Our spectrometer customers present samples by hand, one vessel at a time. We want to sell them a bench autosampler with its own controller, which carries a sample capillary from vessel to vessel beside a flame or plasma instrument.

1. Volume: 600 sets a year.
2. Bench space: at most 500 mm wide, 360 mm deep without the mains and host plugs, and 800 mm high with the capillary fully raised. At most 15 kg in all.
3. Racks: it takes our present racks, loaded from the front. Their foot is 345 x 145 mm and 10 mm deep, with upright edges rounded by 3 mm, keyed by a rebate 9 mm wide and 5 mm high along the front lower edge. A full rack weighs 30 N.
4. Vessels: 13 x 100, 17 x 100 and 30 x 115 mm, standing 10 mm above the rack's underside, anywhere in its middle 270 x 130 mm. The capillary gets within 5 mm of a vessel's bottom and clears the tallest by 15 mm.
5. Capillary: PTFE, 1/16 inch, 50 g with its tubing. Its tip returns to a taught vessel within 1 mm.
6. Speed: from any vessel to any other in 5 s.
7. If power fails, the capillary must not drop.
8. Abuse: 20 N down on the outermost moving part, and a 50 N pull on the host plug, without damage.
9. Surroundings: laboratory bench, drips and fumes of dilute acid. A spilled vessel must not reach mains parts.
10. Supply and host: 230 V by an IEC 60320 C14 inlet, at most 60 W; IEEE 488 port. IEC 61010-1 applies, including standing safely at a tilt of 10 degrees.
11. Works cost: below 1,000 dollars a set.
12. Making: we assemble in-house. Regional suppliers offer casting, extrusion, printing, machining, sheet work, plastics, finishing and electronics.

## Design

**Reaching every vessel without standing in the rack's way**

The tip has to cover 270 x 130 mm. Upward it needs 115 mm of vessel plus 15 mm of clearance, less the 5 mm it may stay off the bottom, so 125 mm. I take travels of 302, 147 and 145 mm.

A swinging arm behind the rack is the first idea. To reach the far corners it is about 230 mm long, and one 0.9 degree half step of a plain stepper moves its tip 3.6 mm. It would need a reducer, and a second joint to cover an area. Three straight slides do without both. A gantry over the rack would be stiffer, but its legs and beam get in the way of loading. So a tower runs along the back and holds an arm out over the rack. The price is weight hanging behind the feet, which I come back to.

The rack with its drive needs about 440 mm of the 500 mm allowed, so the controller cannot stand beside it. One common housing would put mains and moving parts in the same box under the vessels. I make two units, with the sampler standing on the controller. Only low voltage goes up, through one 25-way cable.

The probe is a PPSU tube, 7 mm outside and 130 mm long, that guides the capillary. At the bottom of travel its tip is 158.5 mm above the rack's seat, so it never enters a vessel. The capillary projects about 145 mm from it, and an O-ring holds that setting.

**Three drives, three answers**

Along the base, the tower, head and carriage weigh about 1.8 kg, or 18 N, and hang up to 50 mm behind the rear of two 10 mm shafts set 60 mm apart. The rear shaft then carries 18 x 110 / 60 = 33 N and the front one is lifted by 15 N. With bush friction of 0.15 that is 7 N of drag. Accelerating at 1 m/s² adds 2 N. The belt pulls 83 mm ahead of the rear shaft, whose bushes sit 72 mm apart, and this side load raises the need to about 14 N, or 21 N at a friction of 0.2. A NEMA 17 stepper giving 0.16 N m on a 16-tooth T2.5 pulley (40 mm a turn) pulls 0.16 x 2π / 0.04 = 25 N. A half step is 0.1 mm.

For lifting, the same belt drive would fail item 7. The head's 6 N on that pulley turn the motor with 38 mN m, against a detent of about 12. A screw of 8 mm lead brings this down to 6 x 8 / 2π = 7.6 mN m even without friction, so the head stays up with no brake. A 2 mm lead would hold better, but needs 75 turns a second for 150 mm/s. The screw is the shaft of a second NEMA 17 motor low in the tower. It gives 20 N at 0.04 N m, and its nut pushes a yoke that joins two lift rods.

In the arm, a belt pulley with 16 mm flanges does not fit a channel 11.2 mm high inside. A 5 mm screw with a lead of 10 mm does, driven directly by a NEMA 11 motor in the head. It gives 0.03 x 2π x 0.6 / 0.01 = 11 N, against an estimated drag of 3.5 N.

All three run open loop from slotted light barriers. The cost aim decides this: encoders would add parts and wiring to every axis, and homing finds a lost step soon enough for this work.

**The arm and what hangs on it**

The arm is a stainless channel, 15 x 13 mm in 0.91 mm sheet, open on the probe's side. It stands on two dowels 13.5 mm apart in the head. A 20 N knock near the tip loads a dowel with 20 x 208 / 13.5 = 308 N, which is 308 / (4 x 0.91) = 85 MPa in the sheet. Stainless takes that, and dilute nitric acid too; hydrochloric acid would pit it. I must ask the buyer whether samples contain it, as the arm would then have to be titanium, and the screw in it and the lift rods just as resistant, at a higher cost.

The PET holder hangs on the upper flange in a sawn slot, 0.98 mm on 0.91 mm sheet. The slot's fit does not depend on how square the bends come out, though the probe's lean does. Its play lets the holder roll by about 0.3 degrees to either side.

**Hanging a tower off the back of a light base**

The carriage reaches the tower through a slot in the rear wall, under the deck's edge, so the deck needs no slot that would let spills in. The base chassis is 1.9 mm steel, flanged in front and open behind, which puts its weight where it balances the tower. The tower's spine is a folded aluminium channel. Dowels place the foot bracket and the guide and drive blocks on it. In each pair one hole is round and the other a short slot, so the distance between dowels need not match.

**Making 600 a year**

Bearing seats, pressed-in dowels and the faces of both screw motors want accurate holes in one set-up, so those pieces are milled from 6061. The belt drive's two brackets, the spine and both chassis are laser-cut and folded. Moulds go only to six pieces whose shape needs them: bezel, base housing, both tower covers, head cover and holder. All are drafted by 0.5 or 1 degree. The cost aim keeps the rest out of moulds. End plates and front panel are cut from ABS sheet. The deck is routed from 20 mm polypropylene plate, which resists the acid and would sink badly if moulded that thick.

In the controller, a galvanised chassis carries a 60 VA transformer, a supply board and a control board. Motors, belt, screws, shafts, guide bushes, inlet and switch are bought.

A flat cable, 15 mm wide, rolls at a radius of (47 - 9) / 2 = 19 mm between base floor and carriage. The head's two leads hang in a loop inside the tower and climb through the left lift rod, so neither shows outside.

**Putting it together**

The controller is filled from above and its cover slides on from the rear. In the sampler, carriage, shafts and supports go onto the chassis as one unit, and that goes into the housing, followed by motor, idler and belt. The tower is built apart and set on the carriage's dowels; deck, front cover and head follow. The head's leads are threaded while the tower is open behind. Last, the sampler is set on the controller, and its four anchor plates are screwed to the cover's studs from above, beside the deck. The probe guide pulls out by hand, with about 40 N, while the other hand steadies the holder. The tower's rear cover comes off with four screws and gives access to board and leads.

**Against the brief**

- Size: met. 450 mm wide over the louvres, about 320 mm deep with the link cable, 719 mm high with the head up, which leaves 80 mm for the capillary's bend above it.
- Mass: met on paper. I allowed 11.5 kg at first; the pieces add up to about 13 kg. To be weighed.
- Racks: met. The recess is 346 x 146 x 10 mm with the matching step. Under 30 N the deck should sag about 0.5 mm; to be tested. Polypropylene creeps, and the tower's cable clip passes 1.6 mm below, so the sag under a rack left standing has to be worked out too.
- Reach: met. The travels cover the area, with only 1.5 mm to spare at its rear edge. The tip gets 3.5 mm from a vessel's underside and clears the tallest by 33.5 mm.
- Payload of 50 g: met; the lift has 20 N for a head of 6 N.
- Return within 1 mm: missed until the holder has a spring and the lift guide less play, and my main doubt even then. If the holder's play reversed, the tip, 257 mm below the screw, would move 2 x 257 x 0.07 / 12.5 = 2.9 mm. The probe's weight hangs outside the flange and holds the play to one side, but stiff tubing could upset that. The holder therefore needs a spring that takes up the play. I have to work out its seat in the 0.8 mm between flange and upper jaw, a force that outweighs the tubing, and its drag, for which the arm's drive has 11 - 3.5 = 7.5 N at the very most. The lift bushes have 0.06 mm of play on rods 30 mm apart. If the tubing reversed that, the tip would swing by 2 x 187 x 0.06 / 30 = 0.75 mm at the farthest vessel, so this guide needs closer bushes or a preload. The open channel also twists a little, and the 145 mm of free capillary may bend. The rear shaft sags at mid travel by up to 33 x 392³ / (48 x 200,000 x 491) = 0.4 mm and the front one rises by up to 0.2 mm, which tilts the tower back. Teaching removes only what repeats.
- Speed: met by calculation. The longest move takes 145 / 150 + 302 / 150 + 145 / 150 = 3.95 s, plus 0.45 s of ramps.
- No drop without power: met by calculation, with 6.5 x 8 / 2π = 8.3 mN m, payload included, against about 12; the detent is to be tested.
- 20 N knock: met; bending at the outer dowel is about 23 MPa and the load on its hole 85 MPa, where 304 yields at about 205, which leaves room for the channel's twist. 50 N on the host plug should move the rear panel by under 1 mm; to be tested.
- Spills and fumes: missed until the mains switch and inlet are shielded from drips and the motors and sockets coated; the rest is to be tested. The controller's top is unbroken, and the bezel reaches 7 mm under it. The deck's ends drip right above the side vents, where plain holes would let drops in. So these are louvres that open downward, 15 on each side with about 3,090 mm² of opening; the transformer's warming has to be tested with them. A spill that runs down the front still gets to the mains switch, whose boot covers only the tabs behind; it needs a splash-proof rocker or a sealing cap. One that runs over the rear edge drips onto the mains inlet, which needs a hood. Fumes get further, and acid attacks zinc, bare aluminium, acetal and blackened steel. So both chassis are painted except at earth contacts, the aluminium is anodised with its fits masked, and the arm's screw is stainless. Its nut, the holder, the plain bushes and the idler are crystalline PET, which resists dilute acid like PBT and is stiffer; its wear and the anodising, which acid slowly dissolves, are to be tested. The motors' blackened bodies and the panel sockets' zinc-plated shells are still unprotected, and need a coating, which must conduct on the shells. Hydrochloric acid is a miss until the buyer rules it out or the stainless parts are changed.
- 230 V, C14, IEEE 488: met. 60 W: met on paper, with a load of 24 x 1.5 = 36 W, which leaves 24 W for the losses of transformer and supply; to be measured. The mains switch is the only stop. IEC 61010-1 as a whole: to be tested.
- Tilt of 10 degrees: over 20 by estimate; to be tested. The tower stays behind to keep the rack free, which puts the sampler's centre of mass only 28 mm inside its rear feet and 110 mm up. If it merely rested on the controller, it would tip at about 14 degrees, or at a push of 55 x 28 / 526 = 3 N at the top of the raised head. So a stainless plate between the housing and each foot is screwed to a stud welded onto the controller's cover, which leaves its top unbroken. The two weights lie 102 and 110 mm inside the controller's rear feet, together 107 mm, and at most 240 mm up, even with the controller's taken at its very top; that gives 24 degrees. Tipping by hand takes about (55 x 102 + 73 x 110) / 719 = 19 N, and the manual must warn of it. Each front plate then holds (19 x 526 - 55 x 28) / (2 x 165) = 26 N, which bends it at about 120 MPa.
- Works cost: not costed; it has to be worked out against the 1,000 dollars before release. Open-loop steppers, cut flat pieces and only six moulds serve it.

The model that follows has neither the holder's spring, a lift guide with less play, a splash-proof mains switch, a hood over the inlet, coated motors and sockets nor parts that withstand hydrochloric acid. The first five hold up its release, and so do the costing and the buyer's answer on the acid.

design.py (build123d, millimetres) builds the pieces and their assembly, and ends with product, the parts list, where each made piece names the folder of its shop programs. Its other words: bodies: what moves as one, the first standing still; joins: how the copies of a body hold; joints: a tree, each at 0 in the pose drawn; holds_by: the pair that keeps a setting, or hand, or load; stops: copies that meet at the end of a range; couples: gears, screws, belts and cables; cables: drawn only; order: each copy with the way it comes from, and how far; show: about six seconds of the product at work; in_place: wound, tied or threaded where it sits; carries: the load of its use; yearly: how many are made in a year; spec: the ratings, loads, sizes and flows of such a product; drives: what moves each axis; tools: tool points with their payload; unit: two parts of one bought reducer or screw. Part 1 of 4:

FILE: design.py
"""Three-axis spectrometer autosampler, standing on its controller.

+x runs along the arm to the front, +y along the base to the right, z up. The machine's X axis (tower) lies along y,
its Y axis (probe holder) along x. Pieces are drawn about the origin of their unit: controller, base, carriage, tower, head or arm.
"""
import math

from build123d import *


UP, DOWN, FRONT, REAR, RIGHT, LEFT = (0, 0, 1), (0, 0, -1), (1, 0, 0), (-1, 0, 0), (0, 1, 0), (0, -1, 0)
BOTH = (-1, 1)

# Stock and standard sizes
THIN, STEEL, ALU = 0.91, 1.21, 1.9  # sheet gauges
PITCH = {2.5: 0.45, 3: 0.5, 3.5: 0.6, 4: 0.7}  # ISO metric coarse
CLEAR = {2.5: 2.9, 3: 3.4, 4: 4.5}
CLINCH_HOLE = {2.5: 4.2, 3: 4.2, 4: 5.4}
LEAD_IN, DRILL_POINT, TAP_RUNOUT = 0.3, 118, 3  # chamfer; degrees; pitches drilled past a thread
THREAD_L = {2.5: 7, 3: 7, 4: 10}  # blind threads in aluminium
DRAFT, FINE_DRAFT, ROOT_R = 1, 0.5, 0.8  # of mouldings
DOWEL_D, DOWEL_L = 4, 8  # ISO 2338
DOWEL_TIGHT, DOWEL_SLIP = DOWEL_D - 0.02, DOWEL_D + 0.02  # reamed: pressed into one piece, sliding in the other
DOWEL_SLOT = (DOWEL_D + 1, DOWEL_D + 0.04)  # length and width; it lies along the line of two dowels, and takes up the scatter of their distance
BOARD_T, STANDOFF_H = 1.6, 10
FLAT_W, FLAT_T, FLAT_CLIP, FLAT_LIFT = 15, 0.2, (19, 10, 2.4), 0.95  # 14-way flat flexible cable, its clips, and its height in them
MOTOR_LEAD, SENSOR_LEAD = 2.5, 2  # the head's high-flex leads
PLATE_W, PLATE_H, PLATE_T = 48, 30, 0.4  # name plates

X_TRAVEL, Z_RANGE, Y_RANGE = 302, (-46.5, 98.5), (-7, 140)

# Controller: origin in the middle of its underside
CASE_W, CASE_D, CASE_H, CASE_R, CASE_LIFT = 440, 298, 178, 10, 15
BEZEL_D, SEAM, BEZEL_WALL = 24, 1, 3
CASE_FRONT, CASE_REAR = CASE_D / 2, -CASE_D / 2
COVER_FRONT = CASE_FRONT - BEZEL_D - SEAM
COVER_MID = (CASE_REAR + COVER_FRONT) / 2
COVER_RETURN = 30
RIM_L, RIM_INSET, RIM_FOOT = 8, STEEL + 0.25, 12  # the bezel's rim that reaches under the cover
LOUVRE = (60, 8, 5)  # length, height and depth
VENTS = [(COVER_MID + u * 66, 129 + v * 13) for u in (-1, 0, 1) for v in range(-2, 3)]  # middles of the louvres' lower edges
DIMPLE_R = 0.6  # the turret's emboss rounds a screw's dimple by half the sheet only
DIMPLE_D, DIMPLE_H, DIMPLE_Z = 15, 3.5, 42
DIMPLE_X = [COVER_MID + s * 92 for s in BOTH]
PANEL_W, PANEL_H, PANEL_T, PANEL_Y, PANEL_GAP = 361, 145, 1.5, 22, 0.7
SWITCH_AT, SWITCH_POCKET, SWITCH_SUNK, SWITCH_HOLE, SWITCH_WALL = (-189, 144), (26, 32), 3.5, (22, 19), 2.5
LAMP_AT, LAMP = (-189, 121), (5, 2)
BEZEL_PLATE_AT = (-189, 29.5)
BEZEL_BOSSES = [(y, z) for y in (-135, PANEL_Y, 179) for z in (32, 146)]
BEZEL_BOSS, BEZEL_PILOT = 6.8, 2.9
TRAY_Z, TRAY_REAR, TRAY_SIDE_H = 3, CASE_REAR + 3, 53  # the chassis
TRAY_TOP, TRAY_Y = TRAY_Z + STEEL, CASE_W / 2 - DIMPLE_H - STEEL
WALLS = ((TRAY_REAR, 1, 2), (COVER_FRONT, -1, BEZEL_WALL + 0.3))  # rear panel and bulkhead: outer face, way in, inset from the case's outline
WING_L, WING_Z, WING_Y, TOP_RETURN = 24, (56.5, 160), TRAY_Y + 0.1 + STEEL, (16, 410)  # their return flanges
SIDE_SETBACK, GUSSET, RELIEF = 6, (24, 50, 102), 1.5  # a side flange rises at each end: from the wall at its top and at its foot, and its height
WING_SCREWS, WING_HOLE = [(x + way * 15, z) for x, way, _ in WALLS for z in (66, 94)], 4  # M3, with room for the scatter of three bends
LOOM_X, LOOM_SCREW_Z, P_CLIP_BORE, P_CLIP_W, P_CLIP_T, P_CLIP_REACH = (8, 48), 44, 7.3, 9.5, 1, 9  # the clips of the mains cores
CORE_D, EARTH_D, LAMP_LEAD, TIE = 3, 2.2, 1.2, (2.5, 1, 0.2)  # leads; a cable tie's width, thickness and bite
LAMP_RUN_Y, LAMP_RUN_Z, LEAD_LIFT = 8, 70, 2.5  # the lamp's leads along floor and bulkhead, and their height in a clip
CASE_FEET = [(-11 + sx * 110, sy * 170) for sx in BOTH for sy in BOTH]
TRANSFORMER_AT, TRANSFORMER_HOLES = (-45, -130), 64  # EI 84 core
TRANSFORMER_BOLTS = [(TRANSFORMER_AT[0] + sx * TRANSFORMER_HOLES / 2, TRANSFORMER_AT[1] + sy * TRANSFORMER_HOLES / 2) for sx in BOTH for sy in BOTH]
PRIMARY_BODY, PRIMARY_AT, PRIMARY_TABS, PRIMARY_GRIP = (24, 11), (-44, 77.5), 8, 12  # the 230 V terminal block: section, y and z of its tabs' ends, their length, and its boot's grip
INLET_AT, INLET_HOLE, INLET_SCREWS = (-182, 70), (28, 32), 40  # IEC 60320 C14
SWITCH_TABS, INLET_TABS, BOOT_GRIP, BOOT_NOSE, BOOT_NECK = 26, 46, 20, (8, 20, 26), 6  # depths behind the panels, and the boots over the tabs
BOOT_WALL, BOOT_FREE = 2, 0.95  # a boot is drawn free, at this part of the size of what it grips
SWITCH_BODY, INLET_BODY = [side - 0.1 for side in SWITCH_HOLE], [side - 0.4 for side in INLET_HOLE]
EARTH_AT = (-120, -150)
PORT_AT, HOST_AT, HOST_HOLE = (70, 110), (154, 110), (39, 14)
PORT_HOLE, PORT_SCREWS, JACK_H, SHELL_ANGLE = (42.5, 11.4), 47.04, 5, 10  # D-sub 25 (IEC 60807-3), with the cut-out for a socket behind the panel
SOCKET_SHELL, PLUG_SHELL, PLUG_SHELL_WALL, PLUG_SHELL_L = (38.4, 7.9), (39, 8.4), 0.7, 5.9  # D-sub 25: the socket's outside, the plug's inside
HOST_SCREWS, HOST_THREAD, STUD_H = 46.8, 3.5, 7  # IEEE 488.1, with lock screws M3.5 x 0.6
PLUG_EAR, PLUG_OUTLET = 2, (14, 12)
PORT_RIBBON_W, PORT_RIBBON_R, PORT_ENTRY = 25 * 1.27, 5, (5, 10)  # the link socket's ribbon, its bends, and where it enters: beside the socket's middle and behind its flange

# Boards: size, screw holes and sockets (x, y, turn), about the middle of each
SUPPLY_AT, SUPPLY_SIZE = (-50, -35), (90, 70)
SUPPLY_HOLES = [(sx * 40, sy * 30) for sx in BOTH for sy in BOTH]
SUPPLY_SOCKETS = {"J1": (-22, -24, 180), "J2": (0, 24, 0)}
CONTROL_AT, CONTROL_SIZE = (-50, 112), (110, 160)
CONTROL_HOLES = [(sx * 50, sy * 75) for sx in BOTH for sy in BOTH]
CONTROL_SOCKETS = {"J1": (0, -69, 180), "J2": (-47, -42, 90), "J3": (-47, 42, 90), "J4": (34, -69, 180)}
JUNCTION_AT, JUNCTION_SIZE = (54, 0), (60, 70)
JUNCTION_HOLES = [(sx * 25, sy * 30) for sx in BOTH for sy in BOTH]
JUNCTION_SOCKETS = {"J1": (0, 21, 0), "J2": (10, -24, 180), "J3": (-10, -24, 180), "J4": (-24, -8, 90)}
TOWER_BOARD_Z, TOWER_BOARD_SIZE = 205, (52, 56)
TOWER_SOCKETS = {"J1": (0, -22, 180), "J2": (-18, -17, 180), "J3": (-8, 17, 0), "J4": (21.5, -23, 180), "J5": (14.3, -14, 180)}
SERIES = {  # pitch, width beyond the ways, length behind and ahead of the pins, height, and where the lead leaves: ahead of the pins, over the board
    "XH": (2.5, 2.4, (-2.3, 9.2), 6.1, (11.5, 3)), "PH": (2, 1.9, (-1.4, 6.3), 4.8, (8, 2.4)), "SH": (1, 2, (-1.6, 2.6), 2.9, (4.5, 1.5)),
    "FFC": (1, 5.2, (-1.2, 3.8), 1.9, (3.8, 1)), "IDC": (1.27, 7.6, (-4.45, 4.45), 9, (4.45, 11.5)),
}
SOCKET_KINDS = {  # piece: series, ways, copies; no two sockets of a board take the same plug
    "Socket 2": ("XH", 2, [("supply", "J1"), ("control", "J4")]),
    "Socket 4": ("XH", 4, [("supply", "J2"), ("control", "J1"), ("junction", "J2"), ("tower", "J2")]),
    "Sensor socket": ("PH", 3, [("junction", "J3"), ("tower", "J3")]),
    "Y motor socket": ("SH", 4, [("tower", "J4")]),
    "Y sensor socket": ("SH", 3, [("tower", "J5")]),
    "Flat cable socket": ("FFC", 14, [("junction", "J4"), ("tower", "J1")]),
    "Header 24": ("IDC", 24, [("control", "J3")]),
    "Header 26": ("IDC", 26, [("control", "J2"), ("junction", "J1")]),
}

# Base: origin in the middle of the housing's underside
BASE_X, FOOT_D, FOOT_H, FOOT_R, PAD_H = 15, 16, 16, 2, 3
TUB_L, TUB_W, TUB_H, TUB_R, TUB_EDGE, TUB_WALL = 438, 188, 59, 8, 2, 3
END_W, END_SILL, END_R, END_T, END_GAP = 145, 12.5, 4, 4, 0.7
RIVET_X, RIVET_Z, RIVET_D = 48, 40, 5
BASE_FEET = [(sx * 62, sy * 190) for sx in BOTH for sy in BOTH]
ANCHOR_L, ANCHOR_W, ANCHOR_T, ANCHOR_HOLE = 41, 12, 1.9, 5  # plates that tie the feet to the controller's cover; M4, with room for the scatter of welded studs
ANCHOR_D, ANCHOR_H = 8, PAD_H + FOOT_H - ANCHOR_T  # the studs
ANCHORS = [(x + math.copysign(ANCHOR_L, x), y) for x, y in BASE_FEET]  # beside the deck, where a key reaches them
TUB_PLATE_AT = (-184, 35.5)
FOOT_BOSS, FOOT_THREAD, PLUG_WINDOW = 10.4, 12.5, (20, 58)
DECK_L, DECK_W, DECK_T, DECK_STEP, DECK_SETBACK, DECK_EDGE = 440, 190, 20, 2, 3, 0.8
RECESS_L, RECESS_W, RECESS_D, LEDGE_W, LEDGE_D = 346, 146, 10, 9, 5
RECESS_R = 2.5
DECK_SCREWS = [(sx * 84, sy * 210) for sx in BOTH for sy in BOTH]
CAP_D, CAP_H, CAP_R, CAP_BORE, CAP_SUNK = 11, 1, 0.7, 8, 8
CAP_SHANK, CAP_L, CAP_NOSE, CAP_NECK = CAP_BORE + 0.08, 4, (0.4, 1), (7.4, 1.6)  # a barb that is pressed in
FLOOR_Z, FLOOR_W, END_FLANGE, FRONT_FLANGE = 9, 178, (140, 52), (400, 30)  # top of the chassis; length and top of its flanges
FLOOR_T, FLOOR_WINDOW = 1.9, ((-80, -42), 330)
SLOT_Z, BASE_PORT_AT = 45, (54, PORT_AT[0])

# Belt drive: T2.5, 6 wide
BELT_PITCH, BELT_W, BELT_T, SMALL_TEETH = 2.5, 6, 0.6, 16
SMALL_R = SMALL_TEETH * BELT_PITCH / math.tau - 0.25
PULLEY_W, PULLEY_FLANGE, PULLEY_HUB, HUB_D, MOTOR_SHAFT = 9, 16, 9.5, 13, 5
MOTOR_W, MOTOR_L, MOTOR_HOLES, MOTOR_PILOT, BELT_OFFSET = 42.3, 34, 31, 22, 15  # NEMA 17
PILOT_BORE, FLAT_DEPTH = MOTOR_PILOT + 0.1, 0.5
FACE_THREAD = {3: 5, 2.5: 3.5}  # depth of the threads in a motor's face
CLIP_GROOVE, CLIP_T, CLIP_SLOT = 4, 0.7, 0.75  # DIN 6799
POST_L, POST_D, POST_THREAD, PIN_D = BELT_OFFSET - ALU, 9, 5, MOTOR_SHAFT - 0.05
POST_SHOULDER, POST_GROOVE, POST_END = (POST_L + z for z in (-PULLEY_W / 2 - 0.1, PULLEY_W / 2 + 0.1, PULLEY_W / 2 + 2.4))
GROOVE_W, GROOVE_D, GROOVE_START, GROOVES = 1.6, 0.8, -3.5, 8
CLAMP_W, CLAMP_T, CLAMP_SPAN, CLAMP_HEEL, CLAMP_GRIP = GROOVES * BELT_PITCH, 4, (-13, 3.5), 1.5, 5.3
CLAMP_SCREWS = [(-9.5, s * 5) for s in BOTH]
RUN = SMALL_R + BELT_T  # from a pulley's axis to the belt's back
GUIDE_D, BUSH_D, BUSH_TIGHT, BUSH_L, BUSH_FLANGE, RING_H = 10, 12, 0.05, 11, 1, 2.5
BUSH_FITTED = GUIDE_D + 0.04  # a bush's bore once it is pressed in; free, it is wider by BUSH_TIGHT
ROD_D, RING_BORE = GUIDE_D - 0.02, 9.7  # shafts and rods as ground, and the rubber rings that grip them
SENSOR_HOLES, SENSOR_EAR, SENSOR_THREAD = 13, 2.5, 5
FLAG_REACH, FLAG_H, FLAG_FOOT = 19, 5.5, (16, 10)
FLAG_SCREWS = [(s * 4, 5.5) for s in BOTH]

# X axis
SHAFT_X, SHAFT_Z, SHAFT_SPAN, SHAFT_SEAT = (-72, -12), 38, 392, 8
SUPPORT_X, SUPPORT_L, SUPPORT_T, SUPPORT_H, SUPPORT_SADDLE = sum(SHAFT_X) / 2, 76, 12, 38, (40, 20)
SUPPORT_BORES = [(x - SUPPORT_X, 0, SHAFT_Z - FLOOR_Z) for x in SHAFT_X]
SUPPORT_TAPS = [(s * 14, SUPPORT_T / 2, 0) for s in BOTH]
X_BELT_X, X_BELT_Z, X_BELT_SPAN = 11, 35, 370
BRACKET_FOOT, MOTOR_BRACKET, IDLER_BRACKET, TENSION = 27, (44, 48), (40, 34), 6
BRACKET_SCREWS = [(-21, s * 13) for s in BOTH]  # beside the belt, where a key reaches them
CARRIAGE_Z, CARRIAGE_PLAN = (29, 47), ((-82, -62, 83), (-62, -38, 56), (-38, 15, 28))  # from x, to x, length
NOSE_STEP = (X_BELT_X + CLAMP_SPAN[0] - 0.5, X_BELT_Z + RUN)  # from x, up to z
X_FLAG_X, RIBBON_X, RIBBON_CLIPS_Y = -18, -27.5, (8, 9)  # the flat cable's clips on chassis and carriage

# Tower: origin between the lift rods, at the foot of the covers
TOWER_X, TOWER_Y, TOWER_Z = -122, 44, 7
TOWER_W, TOWER_H, TOWER_FRONT, TOWER_REAR, TOWER_GAP, TOWER_WALL = 68, 302, 22.5, -47.5, 1.5, 2.5
TOWER_HEEL, TOWER_EDGE, ROD_HOLE = 8, 2, 12
FRONT_SCREWS_Z = (102.5, 226.5)
FRONT_BOSS, REAR_BOSS, WELL_D = 8.4, 10.8, 6.4
ROD_Y, ROD_BORE, ROD_L = 15, 6.8, 240
SPINE_W, SPINE_Z, SPINE_X, SPINE_REAR = 56, (4, 298), 13.1, -33
LOOP_X, LUG_Z, LUG_H, LUG_REAR = -41, 151, 14, -43.8  # the fixed end of the head's leads, and the spine's lug for their clip
INNER_W = SPINE_W - 2 * ALU - 0.1  # of the cross straps, which sit between the flanges' springy edges
STRAP_Y, STRAP_H, STRAP_LEG, STRAP_SCREWS_X, STRAPS_Z = 16, 14, 25, (-22, -13), (TOWER_BOARD_Z, 276)
TOWER_BOARD_HOLES = [(s * STRAP_Y, 0) for s in BOTH]
HEEL_W, HEEL_T, HEEL_DROP, HEEL_REACH = 40, 8, 25, 82  # the foot bracket
HEEL_Z = CARRIAGE_Z[1] - TOWER_Z
HEEL_TAPS = [(SPINE_X + ALU, s * 13, z) for s in BOTH for z in (21, 34)]
HEEL_BOLTS = [(x, s * 13, HEEL_Z + HEEL_T) for s in BOTH for x in (63, 77)]
HEEL_DOWELS = [(SPINE_X + ALU, s * 15, 27.5) for s in BOTH]
TONGUE_DOWELS, DOWEL_OUT, TONGUE_CLIP_X = [(70, s * 15, HEEL_Z + HEEL_T) for s in BOTH], 3, 40
BLOCK_Z, BLOCK_T, BLOCK_W, BLOCK_REAR, BACK_T = (239, 298), BUSH_L, 48, -15, 5.5  # the guide block
BLOCK_TAPS = [(SPINE_X, s * 10, z) for s in BOTH for z in (256, 281)]
BLOCK_DOWELS = [(SPINE_X, s * 19, sum(BLOCK_Z) / 2) for s in BOTH]
Z_FLAG_Y, Z_SENSOR_Z = 8, 243.5
SENSOR_TAPS = [(BLOCK_REAR, Z_FLAG_Y + s * SENSOR_HOLES / 2, Z_SENSOR_Z) for s in BOTH]
Z_SCREW_X, Z_SCREW_D, Z_SCREW_LEAD, Z_SCREW_TOP, Z_MOTOR_Z = -11, 8, 8, 234, 40  # Tr 8 x 8 (P2)
Z_NUT_D, Z_NUT_L, Z_NUT_FLANGE, Z_NUT_HOLES = 10.2, 15, (22, 4), 16
MOUNT_T, MOUNT_TOP, MOUNT_CORNER, MOUNT_GROOVE = 6, 64, 2.2, (19, 2)  # the drive block, and its groove for the flat cable
Z_MOTOR_BOLTS = [(Z_SCREW_X + sx * MOTOR_HOLES / 2, sy * MOTOR_HOLES / 2, Z_MOTOR_Z + MOUNT_T) for sx in BOTH for sy in BOTH]
MOUNT_TAPS, MOUNT_DOWELS = ([(SPINE_X, s * y, 57) for s in BOTH] for y in (13.5, 20))
SPINE_DOWELS, SPINE_SLOTS = zip(HEEL_DOWELS, MOUNT_DOWELS, BLOCK_DOWELS)  # the left dowel of each pair stands in a hole, the right one in a slot
MOUNT_SIDE_TAP = (-17, Z_MOTOR_Z + MOUNT_T / 2)
MOUNT_ROOT_W, MOUNT_W = (SPINE_W - 2 * (ALU + gap) for gap in (0.7, 0.3))  # clear of the spine's flanges: at their bends, and where the side screws spring them in
REAR_SCREWS = [(s * y, z) for y, z in ((22, MOUNT_SIDE_TAP[1]), (STRAP_Y, STRAPS_Z[1])) for s in BOTH]
YOKE_Z, YOKE_H, YOKE_W, YOKE_BAR, YOKE_REAR, YOKE_SEAT = 129, 16, 50, (-6.5, 9), -20, 14
YOKE_LUG, YOKE_FORK, YOKE_R, YOKE_SET_Z, WIRE_HOLE = (-12, 18), Z_NUT_D + 0.4, 2.9, 1, 7
Z_NUT_SCREWS = [(Z_SCREW_X, y, YOKE_H / 2) for y in (-Z_NUT_HOLES / 2, Z_NUT_HOLES / 2)]

# Head: origin between the lift rods, under the cover's rim
HEAD_Z, HEAD_REAR, HEAD_FRONT, HEAD_W, HEAD_H, HEAD_WALL, HEAD_EDGE = 350.5, -40, 20, 66, 51, 2.2, 1.5
ARM_Y, ARM_Z, WINDOW_W, WINDOW_H, LIP_T, LIP_OUT, LIP_H, LIP_R = 4, 29, 18, 37, 2, 3, 39, 1.5
SOLE_Z, SOLE_T, SOLE_GAP, SOLE_SLITS = 0.5, 2.28, 0.5, ((-1, 3), (1, 10))  # side, depth
SOLE_SCREWS, SOLE_SINK = [(-21, s * y) for s in BOTH for y in (14, 25)], 5.6  # ISO 10642 M2.5
FRAME_Z, FRAME_TOP, FRAME_X, FRAME_W = SOLE_Z + SOLE_T, 14.2, (HEAD_REAR + HEAD_WALL + 0.1, 17), 58
FRAME_WALL, FRAME_WALL_Y, FRAME_H, FRAME_POST_H, FRAME_R = (-9, -4), (-12, 20), 45, 37, 4
FRAME_SET_Z, HOOD_SCREWS = 8, [(s * 20, 8) for s in BOTH]
Y_MOTOR_W, Y_MOTOR_L, Y_MOTOR_HOLES, Y_PILOT_SUNK, NUT_PASSAGE, KEY_HOLE = 28, 28, 23, 2.2, 12, 5  # NEMA 11
Y_MOTOR_BOLTS = [(FRAME_WALL[1], ARM_Y + sy * Y_MOTOR_HOLES / 2, ARM_Z + sz * Y_MOTOR_HOLES / 2) for sy in BOTH for sz in BOTH]
Y_SENSOR_AT, Y_SENSOR_BAY = (12.5, 2.5, 9), (6.5, -11)
ROD_TOP = YOKE_Z + YOKE_H / 2 - YOKE_SEAT + ROD_L - HEAD_Z

# Arm and holder: origins on the lead screw's axis, over the rods and at the probe
ARM_X, ARM_W, ARM_H, ARM_EAR, ARM_HOLES_X = (-3.5, 213), 15, 13, (4, 2.5), (40, 189)
ARM_DOWELS_X, ARM_DOWEL_OUT = (0, 13.5), 1.6  # with one screw between them
ARM_SCREW_X, FRAME_RELIEF_Z = sum(ARM_DOWELS_X) / 2, ARM_Z - ARM_H / 2
SCREW_D, SCREW_LEAD, SCREW_END, JOURNAL = 5, 10, 201.5, (3, 6)
END_BUSH_D, END_BUSH_L, END_FLANGE_D, END_FLANGE_T = 6, 11, 11, 2.5
BUSH_GROOVE, END_EDGE = (-THIN - 0.05 - CLIP_SLOT, -THIN - 0.05), 0.5
END_BORE_L = JOURNAL[1] + 0.8
END_SEAT = (END_BUSH_D + 0.1, END_BUSH_D + 0.7)  # it locates the bush sideways, and lets it find the holder's height
HOLDER_X, PROBE_Y, PROBE_D, PROBE_L = 62.5, -12.5, 7, 130
PROBE_BORE, GRIP_RING, GRIP_SEAT = 2, (1.5, 1), (3.3, 1.3)  # for a capillary of 1/16 inch, and the O-ring that holds it
PROBE_SEAT, NUT_TIGHT, CORED = PROBE_D - 0.1, 0.08, 0.4  # the seats of guide and nut are cored small and reamed
BOSS_D, BOSS_Z, BOSS_SLIT = 10.6, (-14, 15), 1
CROWN_D, CROWN_H, CROWN_R, CROWN_BORE, CROWN_SEAT = 11.5, 4, 1.5, PROBE_D + 0.15, 2.5
CROWN_HOLE, CROWN_MOUTH, CROWN_CONE = 1.7, 2.8, 60
BACK_X, BACK_Y, BACK_TOP, STEP_X, STEP_TOP = (-17.5, 4.5), (-11.7, -7.7), 13.5, -11, 16.5
JAW_T, JAW_Y, JAW_GAP, NUT_D, NUT_KEY, NUT_REACH = 2.8, (-2.5, 5), (0.4, 0.8), 7, 4, 33  # the lower jaw, then the upper one
TONGUE_R, LAND_W, GUIDE_PLAY = 5.1, 3, 0.07  # the tongue, and the two lands that are slit to take the arm's upper flange
GUIDE_SLOT = (ARM_H / 2 - THIN - GUIDE_PLAY, ARM_H / 2)
SCALLOP_X, SCALLOP_R, SCALLOP_TOP = -8.6, 2.4, 2
VANE_SCREW, VANE_PILOT, VANE_X, VANE_Z = (-10.5, -6.5), (2.3, 6.3), (-46.5, -21, -19, -3.5), (-16, -9)
VANE_PEGS, PEG_D, PEG_H = [(x, -9) for x in (-16, -5.5)], 1.8, 1.2  # clock the flag
VANE_BOSS, VANE_RELIEF = 6.4, (-8, -6, -11.5)  # the holder's boss for the flag's screw; the notch where the flag's bend ends: from x, to x, up to z

CONTROLLER = Pos(0, 0, CASE_LIFT)
BASE = CONTROLLER * Pos(BASE_X, 0, CASE_H + PAD_H + FOOT_H)
CARRIAGE_Y = TOWER_Y + ARM_Y + PROBE_Y  # in line with the probe
CARRIAGE = BASE * Pos(0, CARRIAGE_Y, 0)
TOWER = BASE * Pos(TOWER_X, TOWER_Y, TOWER_Z)
HEAD = TOWER * Pos(0, 0, HEAD_Z)
ARM = HEAD * Pos(0, ARM_Y, ARM_Z)
HOLDER = ARM * Pos(HOLDER_X, 0, 0)
X_RANGE = (-X_TRAVEL / 2 - CARRIAGE_Y, X_TRAVEL / 2 - CARRIAGE_Y)
CARRIAGE_TAPS, CARRIAGE_DOWELS = ([(x + TOWER_X, y + TOWER_Y - CARRIAGE_Y, CARRIAGE_Z[1]) for x, y, _ in spots] for spots in (HEEL_BOLTS, TONGUE_DOWELS))
X_FLAG_TAPS = [(X_FLAG_X - v, u, CARRIAGE_Z[0]) for u, v in FLAG_SCREWS]
X_SENSOR_AT = (X_FLAG_X, -X_TRAVEL / 2 - FLAG_REACH + 3.5, FLOOR_Z - FLOOR_T + STANDOFF_H)
X_SENSOR_POSTS = [(X_SENSOR_AT[0] + s * SENSOR_HOLES / 2, X_SENSOR_AT[1]) for s in BOTH]
BRACKET_BOLTS = [(X_BELT_X + BELT_OFFSET + x, s * X_BELT_SPAN / 2 + y) for s in BOTH for x, y in BRACKET_SCREWS]
SUPPORT_BOLTS = [(SUPPORT_X + x, s * (SHAFT_SPAN / 2 + y)) for s in BOTH for x, y, _ in SUPPORT_TAPS]
JUNCTION_POSTS = [(JUNCTION_AT[0] + x, JUNCTION_AT[1] + y) for x, y in JUNCTION_HOLES]
BOARD_POSTS = [(at[0] + x, at[1] + y) for at, spots in ((SUPPLY_AT, SUPPLY_HOLES), (CONTROL_AT, CONTROL_HOLES)) for x, y in spots]


# Features that many pieces share

def facing(point, way, across=None):
    """The place at point whose z axis looks along way."""
    return Plane(origin=point, x_dir=across, z_dir=way).location


def across_x(x):
    """Sketch plane at x, with y and z as its axes."""
    return Plane.YZ.offset(x)


def across_y(y):
    """Sketch plane at y, with x and z as its axes; it looks to the left."""
    return Plane.XZ.offset(-y)


def block(x, y, z, mode=Mode.ADD):
    with Locations((sum(x) / 2, sum(y) / 2, sum(z) / 2)):
        Box(abs(x[1] - x[0]), abs(y[1] - y[0]), abs(z[1] - z[0]), mode=mode)


def span(size, middle=0):
    return middle - size / 2, middle + size / 2


def patch(u, v, radius=0, mode=Mode.ADD):
    """A rectangle in the open sketch, by its limits."""
    with Locations((sum(u) / 2, sum(v) / 2)):
        if radius:
            RectangleRounded(abs(u[1] - u[0]), abs(v[1] - v[0]), radius, mode=mode)
        else:
            Rectangle(abs(u[1] - u[0]), abs(v[1] - v[0]), mode=mode)


def pierce(d, spots):
    with Locations(*spots):
        Circle(d / 2, mode=Mode.SUBTRACT)


def d_shape(size, radius, at=(0, 0), turn=0, mode=Mode.ADD):
    """The D of a plug's shell in the open sketch, by its overall size; the wide side is up, which puts a socket's contact 1 at the upper right (IEEE 488.1)."""
    slant = math.radians(90 - SHELL_ANGLE)
    with BuildSketch(mode=Mode.PRIVATE) as outline:
        Trapezoid(size[0] + 2 * radius * (1 / math.tan(slant / 2) - 1), size[1], 90 - SHELL_ANGLE, rotation=180)
        fillet(outline.vertices(), radius)
    with Locations(at):
        add(outline.sketch, rotation=turn, mode=mode)


def turned(*outline):
    """A body of revolution about z, from (r, z) corners."""
    with BuildPart() as body:
        with BuildSketch(Plane.XZ):
            Polygon(*outline, align=None)
        revolve(axis=Axis.Z)
    return body.part


def plain(d, depth, lead=LEAD_IN):
    """A drilled or bored hole with its lead-in."""
    return turned((0, 0), (d / 2 + lead, 0), *([(d / 2, -lead)] if lead else []), (d / 2, -depth), (0, -depth))


def tapped(d, depth=None):
    """A blind thread, with the tap drill's run-out and point."""
    depth = depth or THREAD_L[d]
    core, floor = round(d - PITCH[d], 2) / 2, depth + TAP_RUNOUT * PITCH[d]
    point = core / math.tan(math.radians(DRILL_POINT / 2))
    return turned((0, 0), (d / 2 + LEAD_IN, 0), (d / 2, -LEAD_IN), (d / 2, -depth), (core, -depth), (core, -floor), (0, -floor - point))


def holes(tool, spots, way):
    """Sinks tool at each spot of a face that looks along way."""
    with Locations(*[facing(spot, way) for spot in spots]):
        add(tool, mode=Mode.SUBTRACT)


def fold(corner, legs, length, t, r=None):
    """A square bend in sheet: its outer faces would meet at corner, and legs are the ways that its two flats run."""
    (a, b), r = map(Vector, legs), r or t
    with BuildSketch(Plane(origin=Vector(corner) + (a + b) * (r + t), x_dir=-a, z_dir=a.cross(b))) as ring:
        Circle(r + t)
        Circle(r, mode=Mode.SUBTRACT)
        Rectangle(r + t, r + t, align=Align.MIN, mode=Mode.INTERSECT)
    extrude(ring.sketch, amount=length / 2, both=True)


def drafted(outline, depth, angle=DRAFT, mode=Mode.ADD):
    """Extrudes a sketch with draft; a negative depth runs behind its plane."""
    with BuildPart() as prism:
        extrude(outline.sketch_local, amount=abs(depth), taper=angle)
        if depth < 0:
            mirror(about=Plane.XY, mode=Mode.REPLACE)
    add(outline.workplanes[0].location * prism.part, mode=mode)


def round_roots(builder, r):
    """Fillets the feet of all bosses whose radius there is r."""
    fillet([e for e in builder.edges().filter_by(GeomType.CIRCLE) if abs(e.radius - r) < 0.02], ROOT_R)


def lean(depth, angle=DRAFT):
    return depth * math.tan(math.radians(angle))


def notch(plane, width, depth, radius, through, middle=0):
    """A drafted notch that opens toward the plane's +v, from v = 0 down to -depth."""
    with BuildPart() as tool:
        with BuildSketch(plane) as outline:
            half = width / 2
            Polygon((middle - half, 0), (middle - half + lean(depth), -depth), (middle + half - lean(depth), -depth), (middle + half, 0), align=None)
            fillet(outline.vertices().group_by(Axis.Y)[0], radius)
        extrude(amount=through, both=True)
    return tool.part


# Controller

def make_controller_chassis():
    """Galvanised tray. Rear panel and front bulkhead have a return flange at each side, which is screwed to the raised end of a side flange;
    the rear panel, which takes the plugs, has a third along its top."""
    bend, neck = 2 * STEEL, TRAY_Y - SIDE_SETBACK
    length, middle = COVER_FRONT - TRAY_REAR - 2 * SIDE_SETBACK, (TRAY_REAR + COVER_FRONT) / 2
    with BuildPart() as chassis:
        with BuildSketch(Plane.XY.offset(TRAY_Z)):
            patch((TRAY_REAR + bend, COVER_FRONT - bend), span(2 * (TRAY_Y - bend)))
            pierce(CLINCH_HOLE[4], CASE_FEET + TRANSFORMER_BOLTS)
            pierce(CLINCH_HOLE[3], BOARD_POSTS)
            pierce(4, [EARTH_AT])
        extrude(amount=STEEL)
        for x, way, inset in WALLS:
            top, inward = CASE_H - inset, (way, 0, 0)
            fold((x, 0, TRAY_Z), (inward, UP), 2 * neck, STEEL)
            with BuildSketch(across_x(x)):
                patch(span(2 * neck), (TRAY_Z + bend, top - CASE_R))
                patch(span(CASE_W - 2 * inset), (CASE_R, top), CASE_R - inset)
                for s in BOTH:
                    patch((s * (WING_Y - bend), s * CASE_W), WING_Z, mode=Mode.SUBTRACT)
                    for z, out in zip(WING_Z, BOTH):
                        patch((s * (WING_Y - bend - RELIEF), s * CASE_W), (z, z + out * RELIEF), 0.6, Mode.SUBTRACT)
                if x == TRAY_REAR:
                    patch(span(TOP_RETURN[1]), (top - bend, CASE_H), mode=Mode.SUBTRACT)
                    for s in BOTH:
                        patch((s * TOP_RETURN[1] / 2, s * (TOP_RETURN[1] / 2 + RELIEF)), (top - bend - RELIEF, CASE_H), 0.6, Mode.SUBTRACT)
                        patch((s * (TRAY_Y - 0.5), s * CASE_W), span(26, DIMPLE_Z), mode=Mode.SUBTRACT)
                    patch(span(INLET_HOLE[0], INLET_AT[0]), span(INLET_HOLE[1], INLET_AT[1]), 1, Mode.SUBTRACT)
                    pierce(CLINCH_HOLE[3], [(y, INLET_AT[1]) for y in span(INLET_SCREWS, INLET_AT[0])])
                    d_shape(PORT_HOLE, 2, PORT_AT, mode=Mode.SUBTRACT)
                    patch(*map(span, HOST_HOLE, HOST_AT), 2, Mode.SUBTRACT)
                    for (y, z), screws, d in ((PORT_AT, PORT_SCREWS, 3), (HOST_AT, HOST_SCREWS, HOST_THREAD)):
                        pierce(d + 0.2, [(v, z) for v in span(screws, y)])
                else:
                    pierce(4, BEZEL_BOSSES)
                    patch(span(32, SWITCH_AT[0]), (LAMP_AT[1] - 7, SWITCH_AT[1] + 18), 3, Mode.SUBTRACT)
            extrude(amount=STEEL, dir=inward)
            for s, across in zip(BOTH, (RIGHT, LEFT)):
                fold((x, s * WING_Y, sum(WING_Z) / 2), (inward, across), WING_Z[1] - WING_Z[0], STEEL)
                with BuildSketch(across_y(s * WING_Y)) as wing:
                    patch((x + way * bend, x + way * WING_L), WING_Z)
                    fillet(wing.vertices().group_by(Axis.X)[-1 if way > 0 else 0], 3)
                    pierce(WING_HOLE, [spot for spot in WING_SCREWS if abs(spot[0] - x) < WING_L])
                extrude(amount=STEEL, dir=across)
            if x == TRAY_REAR:
                fold((x, 0, top), (inward, DOWN), TOP_RETURN[1], STEEL)
                with BuildSketch(Plane.XY.offset(top)) as flange:
                    patch((x + bend, x + TOP_RETURN[0]), span(TOP_RETURN[1]))
                    fillet(flange.vertices().group_by(Axis.X)[-1], 3)
                extrude(amount=-STEEL)
        crest, toe, high = GUSSET
        rear_half = [(TRAY_REAR + SIDE_SETBACK, TRAY_Z + bend), (TRAY_REAR + SIDE_SETBACK, high), (TRAY_REAR + crest, high), (TRAY_REAR + toe, TRAY_SIDE_H)]
        for s, inward in zip(BOTH, (RIGHT, LEFT)):
            fold((middle, s * TRAY_Y, TRAY_Z), (inward, UP), length, STEEL)
            with BuildSketch(across_y(s * TRAY_Y)) as side:
                Polygon(*[(2 * middle - x, z) for x, z in rear_half], *rear_half[::-1], align=None)
                fillet([v for v in side.vertices() if v.Y > DIMPLE_Z], 3)
                pierce(CLINCH_HOLE[4], [(x, DIMPLE_Z) for x in DIMPLE_X])
                pierce(CLINCH_HOLE[3], WING_SCREWS + [(x, LOOM_SCREW_Z) for x in LOOM_X if s < 0])
            extrude(amount=STEEL, dir=inward)
    return chassis.part


def dimple(depth):
    """A screw's dimple, blended at rim and floor, so far under the cover's face."""
    floor, rim = (DIMPLE_D / 2, -depth - DIMPLE_H), (DIMPLE_D / 2 + DIMPLE_H, -depth)
    with BuildPart() as body:
        with BuildSketch(Plane.XZ) as half:
            Polygon((0, floor[1]), floor, rim, (rim[0] + DIMPLE_R, -depth), (rim[0] + DIMPLE_R, STEEL / 2 - depth), (0, STEEL / 2 - depth), align=None)
            fillet([half.vertices().sort_by_distance(corner)[0] for corner in (floor, rim)], DIMPLE_R)
        revolve(axis=Axis.Z)
    return body.part


def louvre(room=False):
    """On a face at z = 0, with y up: a louvre that opens downward, or the room inside it. Its ends are drawn square."""
    (length, height, depth), t = LOUVRE, STEEL if room else 0
    back = -2 * STEEL if room else -STEEL / 2
    lip = depth - t * math.hypot(height, depth) / height
    with BuildPart() as body:
        with BuildSketch(across_x(0)):
            Polygon((0, back), (height * (lip - back) / depth, back), (0, lip), align=None)
        extrude(amount=length / 2 - t, both=True)
    return body.part


def make_controller_cover():
    """Wraps round the chassis, and slides on from the rear. Four tapped studs, to which the sampler is screwed, are welded onto its unbroken top."""
    with BuildPart() as cover:
        with BuildSketch(across_x(CASE_REAR)):
            patch(span(CASE_W), (0, CASE_H), CASE_R)
            patch(span(CASE_W - 2 * STEEL), (STEEL, CASE_H - STEEL), CASE_R - STEEL, Mode.SUBTRACT)
            patch(span(CASE_W - 2 * COVER_RETURN), (-1, CASE_R), mode=Mode.SUBTRACT)
        extrude(amount=COVER_FRONT - CASE_REAR)
        for vent, mode in ((louvre(), Mode.ADD), (louvre(True), Mode.SUBTRACT)):
            with Locations(*[facing((x, s * CASE_W / 2, z), out, (-s, 0, 0)) for s, out in zip(BOTH, (LEFT, RIGHT)) for x, z in VENTS]):
                add(vent, mode=mode)
        with Locations(*[(x + BASE_X, y, CASE_H) for x, y in ANCHORS]):
            Cylinder(ANCHOR_D / 2, ANCHOR_H, align=(Align.CENTER, Align.CENTER, Align.MIN))
        holes(tapped(4), [(x + BASE_X, y, CASE_H + ANCHOR_H) for x, y in ANCHORS], UP)
        for s, out in zip(BOTH, (LEFT, RIGHT)):
            with Locations(*[facing((x, s * CASE_W / 2, DIMPLE_Z), out) for x in DIMPLE_X]):
                add(dimple(STEEL))
            for tool in (dimple(0), plain(CLEAR[4], 2 * DIMPLE_H, 0)):
                holes(tool, [(x, s * CASE_W / 2, DIMPLE_Z) for x in DIMPLE_X], out)
    return cover.part


def bezel_body(wall=0):
    """The bezel's outside, or with wall the room inside it."""
    with BuildPart() as body:
        with BuildSketch(across_x(CASE_FRONT - BEZEL_D)) as outline:
            patch(span(CASE_W - 2 * wall), (wall, CASE_H - wall), CASE_R - wall)
        drafted(outline, BEZEL_D - wall)
        fillet(body.faces().sort_by(Axis.X)[-1].edges(), 1.2)
    return body.part


def make_bezel():
    """Its rim reaches under the cover's top and sides, so that the seam is no way in."""
    inside = CASE_FRONT - BEZEL_WALL
    with BuildPart() as bezel:
        add(bezel_body())
        add(bezel_body(BEZEL_WALL), mode=Mode.SUBTRACT)
        with BuildSketch(across_x(CASE_FRONT - BEZEL_D)) as outline:
            for inset, mode in ((RIM_INSET, Mode.ADD), (BEZEL_WALL, Mode.SUBTRACT)):
                patch(span(CASE_W - 2 * inset), (inset, CASE_H - inset), CASE_R - inset, mode)
            patch(span(CASE_W), (0, RIM_FOOT), mode=Mode.SUBTRACT)
        drafted(outline, -RIM_L, FINE_DRAFT)
        for (y, z), (w, h), sunk, floor in (((PANEL_Y, CASE_H / 2), (PANEL_W + PANEL_GAP, PANEL_H + PANEL_GAP), PANEL_T, BEZEL_WALL), (SWITCH_AT, SWITCH_POCKET, SWITCH_SUNK, SWITCH_WALL)):
            with BuildSketch(across_x(inside)) as outline:
                patch(span(w + 2 * floor, y), span(h + 2 * floor, z), floor + 1)
            drafted(outline, BEZEL_WALL - sunk - floor)
            with BuildSketch(across_x(CASE_FRONT)) as outline:
                patch(span(w, y), span(h, z), 1.5)
            drafted(outline, -sunk, mode=Mode.SUBTRACT)
        for (y, z), (w, h) in ((SWITCH_AT, SWITCH_HOLE), (LAMP_AT, (LAMP[0] + 0.1, LAMP[1] + 0.1))):
            block((COVER_FRONT, CASE_FRONT), span(w, y), span(h, z), Mode.SUBTRACT)
        height = inside - PANEL_T - COVER_FRONT  # screw bosses
        pilot, tip, root = BEZEL_PILOT / 2, BEZEL_BOSS / 2, BEZEL_BOSS / 2 + lean(height, FINE_DRAFT)
        with Locations(*[facing((COVER_FRONT, y, z), FRONT) for y, z in BEZEL_BOSSES]):
            add(turned((pilot, 0), (tip, 0), (root, height), (0, height), (0, height - 1), (pilot - lean(height - 1, FINE_DRAFT), height - 1)))
        round_roots(bezel, root)
    return bezel.part


def make_front_panel():
    with BuildPart() as panel:
        with BuildSketch():
            RectangleRounded(PANEL_W - PANEL_GAP, PANEL_H - PANEL_GAP, 1.5)
        extrude(amount=PANEL_T)
    return panel.part


def make_name_plate():
    with BuildPart() as plate:
        with BuildSketch():
            RectangleRounded(PLATE_W, PLATE_H, 1)
        extrude(amount=PLATE_T)
    return plate.part


def board(size, screws):
    with BuildPart() as laminate:
        with BuildSketch():
            Rectangle(*size)
            pierce(3.2, screws)
        extrude(amount=BOARD_T)
    return laminate.part


def make_supply_board():
    return board(SUPPLY_SIZE, SUPPLY_HOLES)


def make_control_board():
    return board(CONTROL_SIZE, CONTROL_HOLES)


def make_junction_board():
    return board(JUNCTION_SIZE, JUNCTION_HOLES)


def make_tower_board():
    return board(TOWER_BOARD_SIZE, TOWER_BOARD_HOLES)


# Base

def tub_body(wall=0):
    """The housing's outside, or with wall the room inside it."""
    with BuildPart() as body:
        with BuildSketch(Plane.XY.offset(TUB_H)) as outline:
            Rectangle(TUB_W - 2 * wall, TUB_L - 2 * wall)
        drafted(outline, wall - TUB_H, FINE_DRAFT)
        fillet(body.edges().group_by(Axis.Z)[0].filter_by(Axis.X), TUB_R - wall)
        sides = body.faces().sort_by(Axis.X)
        fillet([e for side in (sides[0], sides[-1]) for e in side.edges() if e.center().Z < TUB_H - 1], ROOT_R if wall else TUB_EDGE)
    return body.part


def tub_notches():
    """The seats of both end plates, and the slot in the rear wall."""
    ends = [notch(across_y(s * TUB_L / 2).shift_origin((0, s * TUB_L / 2, TUB_H)), END_W + END_GAP, TUB_H - END_SILL, END_R, 2 * TUB_WALL) for s in BOTH]
    slot = notch(across_x(-TUB_W / 2).shift_origin((-TUB_W / 2, TOWER_Y - CARRIAGE_Y, TUB_H)), X_TRAVEL + HEEL_W + 10, TUB_H - SLOT_Z, 2, 2 * TUB_WALL)
    return [*ends, slot]


def make_base_housing():
    seat = FLOOR_Z - FLOOR_T
    with BuildPart() as housing:
        add(tub_body())
        add([tub_body(TUB_WALL), *tub_notches()], mode=Mode.SUBTRACT)
        with BuildSketch(Plane.XY.offset(TUB_WALL)) as outline:  # bosses under the chassis
            with Locations(*BASE_FEET):
                Circle(FOOT_BOSS / 2)
        drafted(outline, seat - TUB_WALL)
        round_roots(housing, FOOT_BOSS / 2)
        holes(plain(CLEAR[4], seat, 0), [(x, y, seat) for x, y in BASE_FEET], UP)
        with BuildSketch() as outline:  # window for the plug
            patch(*map(span, PLUG_WINDOW, BASE_PORT_AT), 3)
        drafted(outline, TUB_WALL, mode=Mode.SUBTRACT)
    return housing.part


def make_end_plate():
    height = TUB_H - END_SILL - END_GAP
    half = (END_W - END_GAP) / 2
    with BuildPart() as plate:
        with BuildSketch() as outline:
            Polygon((-half, 0), (lean(height) - half, -height), (half - lean(height), -height), (half, 0), align=None)
            fillet(outline.vertices().group_by(Axis.Y)[0], END_R - END_GAP)
            pierce(RIVET_D + 1, [(s * RIVET_X, RIVET_Z - TUB_H) for s in BOTH])
        extrude(amount=END_T)
    return plate.part

def make_base_chassis():
    """Steel tray that carries the X axis, the junction board, the end plates and the deck's posts. Flanged in front and open behind, it balances the tower."""
    under, end, front, bend = FLOOR_Z - FLOOR_T, TUB_L / 2 - END_T, FLOOR_W / 2, 2 * FLOOR_T
    with BuildPart() as chassis:
        with BuildSketch(Plane.XY.offset(under)):
            patch(span(FLOOR_W), span(2 * end - 1), 2)
            for s in BOTH:
                patch(span(END_FLANGE[0] + 8), (s * (end - bend), s * end), mode=Mode.SUBTRACT)
            patch((front - bend, front), span(FRONT_FLANGE[0] + 8), mode=Mode.SUBTRACT)
            patch(FLOOR_WINDOW[0], span(FLOOR_WINDOW[1]), 5, Mode.SUBTRACT)
            pierce(CLEAR[4], BASE_FEET + DECK_SCREWS + SUPPORT_BOLTS)
            pierce(CLINCH_HOLE[4], BRACKET_BOLTS)
            pierce(CLINCH_HOLE[3], JUNCTION_POSTS + X_SENSOR_POSTS)
            d_shape(PORT_HOLE, 2, BASE_PORT_AT, 90, Mode.SUBTRACT)
            pierce(3.2, [(BASE_PORT_AT[0], y) for y in span(PORT_SCREWS, BASE_PORT_AT[1])])
        extrude(amount=FLOOR_T)
        for s, inward in zip(BOTH, (RIGHT, LEFT)):
            fold((0, s * end, under), (inward, UP), END_FLANGE[0], FLOOR_T)
            with BuildSketch(across_y(s * end)) as flange:
                patch(span(END_FLANGE[0]), (under + bend, END_FLANGE[1]))
                fillet(flange.vertices().group_by(Axis.Y)[-1], 3)
                pierce(RIVET_D + 0.1, [(x, RIVET_Z) for x in span(2 * RIVET_X)])
            extrude(amount=FLOOR_T, dir=inward)
        fold((front, 0, under), (REAR, UP), FRONT_FLANGE[0], FLOOR_T)
        with BuildSketch(across_x(front)) as flange:
            patch(span(FRONT_FLANGE[0]), (under + bend, FRONT_FLANGE[1]))
            fillet(flange.vertices().group_by(Axis.Y)[-1], 3)
        extrude(amount=-FLOOR_T)
    return chassis.part


def make_deck():
    with BuildPart() as deck:
        with BuildSketch():
            RectangleRounded(DECK_W - 2 * DECK_SETBACK, DECK_L - 2 * DECK_SETBACK, 1.5)
        extrude(amount=DECK_STEP)
        with BuildSketch(Plane.XY.offset(DECK_STEP)):
            RectangleRounded(DECK_W, DECK_L, 1.5)
        extrude(amount=DECK_T - DECK_STEP)
        chamfer(deck.edges().group_by(Axis.Z)[-1], DECK_EDGE)
        for front, depth in ((RECESS_W / 2, LEDGE_D), (RECESS_W / 2 - LEDGE_W, RECESS_D)):
            with BuildSketch(Plane.XY.offset(DECK_T)):
                patch((-RECESS_W / 2, front), span(RECESS_L), RECESS_R)
            extrude(amount=-depth, mode=Mode.SUBTRACT)
        spots = [(x, y, DECK_T) for x, y in DECK_SCREWS]
        holes(plain(CAP_BORE, CAP_SUNK), spots, UP)
        holes(plain(CLEAR[4], DECK_T, 0), spots, UP)
    return deck.part


def make_deck_cap():
    shank, neck, barb = CAP_SHANK / 2, CAP_NECK[0] / 2, -CAP_NECK[1]
    with BuildPart() as cap:
        with BuildSketch(Plane.XZ) as half:
            Polygon((0, CAP_H), (0, -CAP_L), (shank - CAP_NOSE[0], -CAP_L), (shank, CAP_NOSE[1] - CAP_L), (shank, barb), (neck, barb), (neck, 0),
                    (CAP_D / 2, 0), (CAP_D / 2, CAP_H), align=None)
            fillet(half.vertices().group_by(Axis.Y)[-1].sort_by(Axis.X)[-1], CAP_R)
        revolve(axis=Axis.Z)
    return cap.part


def make_foot():
    with BuildPart() as foot:
        Cylinder(FOOT_D / 2, FOOT_H - ANCHOR_T, align=(Align.CENTER, Align.CENTER, Align.MAX))
        fillet(foot.edges().group_by(Axis.Z)[0], FOOT_R)
        holes(plain(4, FOOT_THREAD), [(0, 0, 0)], UP)
        holes(plain(4 - PITCH[4], FOOT_H, 0), [(0, 0, 0)], UP)
    return foot.part


def make_anchor_plate():
    """Clamped between housing and foot at its origin; its other end is screwed to a stud on the controller's cover."""
    with BuildPart() as plate:
        with BuildSketch():
            with Locations((ANCHOR_L / 2, 0)):
                SlotCenterToCenter(ANCHOR_L, ANCHOR_W)
            pierce(CLEAR[4], [(0, 0)])
            pierce(ANCHOR_HOLE, [(ANCHOR_L, 0)])
        extrude(amount=-ANCHOR_T)
    return plate.part


def make_shaft_support():
    """Holds both X shafts against a shoulder."""
    with BuildPart() as support:
        with BuildSketch(across_y(0)) as outline:
            patch(span(SUPPORT_L), (0, SUPPORT_H))
            patch(span(SUPPORT_SADDLE[0]), (SUPPORT_SADDLE[1], 2 * SUPPORT_H), 5, Mode.SUBTRACT)
            fillet(outline.vertices().group_by(Axis.Y)[-1], 2)
        extrude(amount=-SUPPORT_T)
        holes(plain(GUIDE_D, SHAFT_SEAT), SUPPORT_BORES, LEFT)
        holes(plain(CLEAR[4], SUPPORT_T, 0), SUPPORT_BORES, LEFT)
        holes(tapped(4), SUPPORT_TAPS, DOWN)
    return support.part


def make_carriage():
    """Two bushes on the rear shaft, one on the front shaft; its nose takes the belt clamp."""
    low, top = CARRIAGE_Z
    with BuildPart() as carriage:
        with BuildSketch(Plane.XY.offset(low)) as plan:
            for x0, x1, length in CARRIAGE_PLAN:
                patch((x0, x1), span(length))
            fillet([v for v in plan.vertices() if any(abs(v.X - x0) + abs(abs(v.Y) - length / 2) < 0.01 for x0, _, length in CARRIAGE_PLAN[1:])], 6)
        extrude(amount=top - low)
        block((NOSE_STEP[0], CARRIAGE_PLAN[2][1]), span(CARRIAGE_PLAN[2][2]), (low, NOSE_STEP[1]), Mode.SUBTRACT)
        for x, (_, _, length) in zip(SHAFT_X, CARRIAGE_PLAN[::2]):
            holes(plain(BUSH_D, length), [(x, length / 2, SHAFT_Z)], RIGHT)
        holes(plain(BUSH_D, 1), [(SHAFT_X[0], -CARRIAGE_PLAN[0][2] / 2, SHAFT_Z)], LEFT)
        holes(tapped(4), CARRIAGE_TAPS, UP)
        holes(plain(DOWEL_TIGHT, top - low), CARRIAGE_DOWELS, UP)
        holes(plain(CLEAR[3], top - low), [(X_BELT_X + x, y, top) for x, y in CLAMP_SCREWS], UP)
        holes(tapped(3), X_FLAG_TAPS, DOWN)
    return carriage.part


def make_belt_clamp():
    """It is a whole number of pitches long, with a groove in its top for each tooth; two screws lever it on over its heel."""
    with BuildPart() as clamp:
        block(CLAMP_SPAN, span(CLAMP_W), (-CLAMP_T, 0))
        block((CLAMP_SPAN[0], CLAMP_SPAN[0] + CLAMP_HEEL), span(CLAMP_W), (0, BELT_T))
        with BuildSketch():
            with Locations((CLAMP_SPAN[1], 0)):
                with GridLocations(0, BELT_PITCH, 1, GROOVES):
                    SlotCenterToCenter(2 * (CLAMP_SPAN[1] - GROOVE_START), GROOVE_W)
        extrude(amount=-GROOVE_D, mode=Mode.SUBTRACT)
        holes(plain(3, CLAMP_T, 0), [(x, y, 0) for x, y in CLAMP_SCREWS], UP)
    return clamp.part


def bracket(size, upright_holes, slot=0):
    """An angle on the chassis: the upright's front face is at x = 0, its foot points to the rear."""
    (width, height), bend = size, 2 * ALU
    with BuildPart() as angle:
        with BuildSketch() as foot:
            patch((-BRACKET_FOOT, -bend), span(width + slot))
            fillet(foot.vertices().group_by(Axis.X)[0], 2)
            with Locations(*BRACKET_SCREWS):
                if slot:
                    SlotCenterToCenter(slot, CLEAR[4], rotation=90, mode=Mode.SUBTRACT)
                else:
                    Circle(CLEAR[4] / 2, mode=Mode.SUBTRACT)
        extrude(amount=ALU)
        fold((0, 0, 0), (REAR, UP), width + slot, ALU)
        with BuildSketch(across_x(0)) as upright:
            patch(span(width + slot), (bend, height))
            fillet(upright.vertices().group_by(Axis.Y)[-1], 3)
            for d, y, z in upright_holes:
                pierce(d, [(y, X_BELT_Z - FLOOR_Z + z)])
        extrude(amount=-ALU)
    return angle.part


def make_motor_bracket():
    """NEMA 17 face."""
    return bracket(MOTOR_BRACKET, [(MOTOR_PILOT + 0.3, 0, 0), *[(CLEAR[3], y, z) for y in span(MOTOR_HOLES) for z in span(MOTOR_HOLES)]])


def make_idler_bracket():
    """Slides in its slots to tension the X belt."""
    return bracket(IDLER_BRACKET, [(CLEAR[3], 0, 0)], TENSION)


def make_idler_post():
    """Its foot stands on z = 0; the idler runs between its shoulder and an E-clip."""
    pin, root = PIN_D / 2, CLIP_GROOVE / 2
    with BuildPart() as post:
        with BuildSketch(Plane.XZ):
            Polygon((0, 0), (POST_D / 2, 0), (POST_D / 2, POST_SHOULDER), (pin, POST_SHOULDER), (pin, POST_GROOVE), (root, POST_GROOVE), (root, POST_GROOVE + CLIP_SLOT),
                    (pin, POST_GROOVE + CLIP_SLOT), (pin, POST_END - LEAD_IN), (pin - LEAD_IN, POST_END), (0, POST_END), align=None)
        revolve(axis=Axis.Z)
        holes(tapped(3, POST_THREAD), [(0, 0, 0)], DOWN)
    return post.part


def make_flag():
    """Cuts the beam of the X or Z home sensor."""
    length, width = FLAG_FOOT
    with BuildPart() as flag:
        with BuildSketch():
            patch(span(length), (1.5 * THIN, width))
            pierce(CLEAR[3], FLAG_SCREWS)
        extrude(amount=THIN)
        fold((0, -THIN / 2, 0), (RIGHT, UP), length, THIN)
        block((-length / 2, FLAG_REACH), span(THIN), (2 * THIN, FLAG_H))
    return flag.part


# Tower

def make_foot_bracket():
    """Reaches through the slot under the deck's edge, and hangs the tower on the carriage; two dowels in each face square the axes."""
    x, top = SPINE_X + ALU, HEEL_Z + HEEL_T
    with BuildPart() as heel:
        with BuildSketch(across_y(0)):
            patch((x, HEEL_REACH), (HEEL_Z, top))
            patch((x, x + HEEL_T), (HEEL_Z - HEEL_DROP, top))
        extrude(amount=HEEL_W / 2, both=True)
        holes(plain(4, HEEL_T), HEEL_TAPS, REAR)
        holes(plain(CLEAR[4], HEEL_T), HEEL_BOLTS, UP)
        holes(plain(DOWEL_TIGHT, HEEL_T), HEEL_DOWELS, REAR)
        holes(plain(DOWEL_SLIP, HEEL_T), [(x, y, HEEL_Z) for x, y, _ in TONGUE_DOWELS], DOWN)
    return heel.part


def spine_channel():
    """The spine as it leaves the brake."""
    bend, face, half = 2 * ALU, SPINE_X + ALU, SPINE_W / 2
    with BuildPart() as spine:
        with BuildSketch(across_x(face)):
            patch(span(SPINE_W - 2 * bend), SPINE_Z)
            pierce(CLEAR[4], [(y, z) for _, y, z in HEEL_TAPS])
            pierce(CLEAR[3], [(y, z) for _, y, z in BLOCK_TAPS + MOUNT_TAPS])
            pierce(CLINCH_HOLE[3], [(0, z) for z in FRONT_SCREWS_Z])
            with Locations((0, HEEL_Z + HEEL_T + 1.5)):
                SlotOverall(FLAT_W + 6, 4, mode=Mode.SUBTRACT)  # the flat cable's bare end passes
        extrude(amount=-ALU)
        for s, inward in zip(BOTH, (RIGHT, LEFT)):
            fold((face, s * half, sum(SPINE_Z) / 2), (inward, REAR), SPINE_Z[1] - SPINE_Z[0], ALU)
            with BuildSketch(across_y(s * half)) as side:
                patch((SPINE_REAR, face - bend), SPINE_Z)
                fillet(side.vertices().group_by(Axis.X)[0], 3)
                if s < 0:
                    patch((LUG_REAR, 0), span(LUG_H, LUG_Z), 1.5)
                pierce(CLEAR[3], [MOUNT_SIDE_TAP, *[(x, z) for x in STRAP_SCREWS_X for z in STRAPS_Z]])
                patch((-13, 4), span(YOKE_H, YOKE_Z), 3, Mode.SUBTRACT)  # for the key, to the yoke's screws
            extrude(amount=ALU, dir=inward)
    return spine.part


def make_spine():
    """Channel that carries the guide, the Z drive, the board and both covers. A reamed hole places each dowelled piece, and a milled slot squares it."""
    with BuildPart() as spine:
        add(spine_channel())
        holes(plain(DOWEL_SLIP, ALU, 0), [(SPINE_X + ALU, y, z) for _, y, z in SPINE_DOWELS], FRONT)
        with BuildSketch(across_x(SPINE_X)):
            with Locations(*[(y, z) for _, y, z in SPINE_SLOTS]):
                SlotOverall(*DOWEL_SLOT)
        extrude(amount=ALU, mode=Mode.SUBTRACT)
    return spine.part
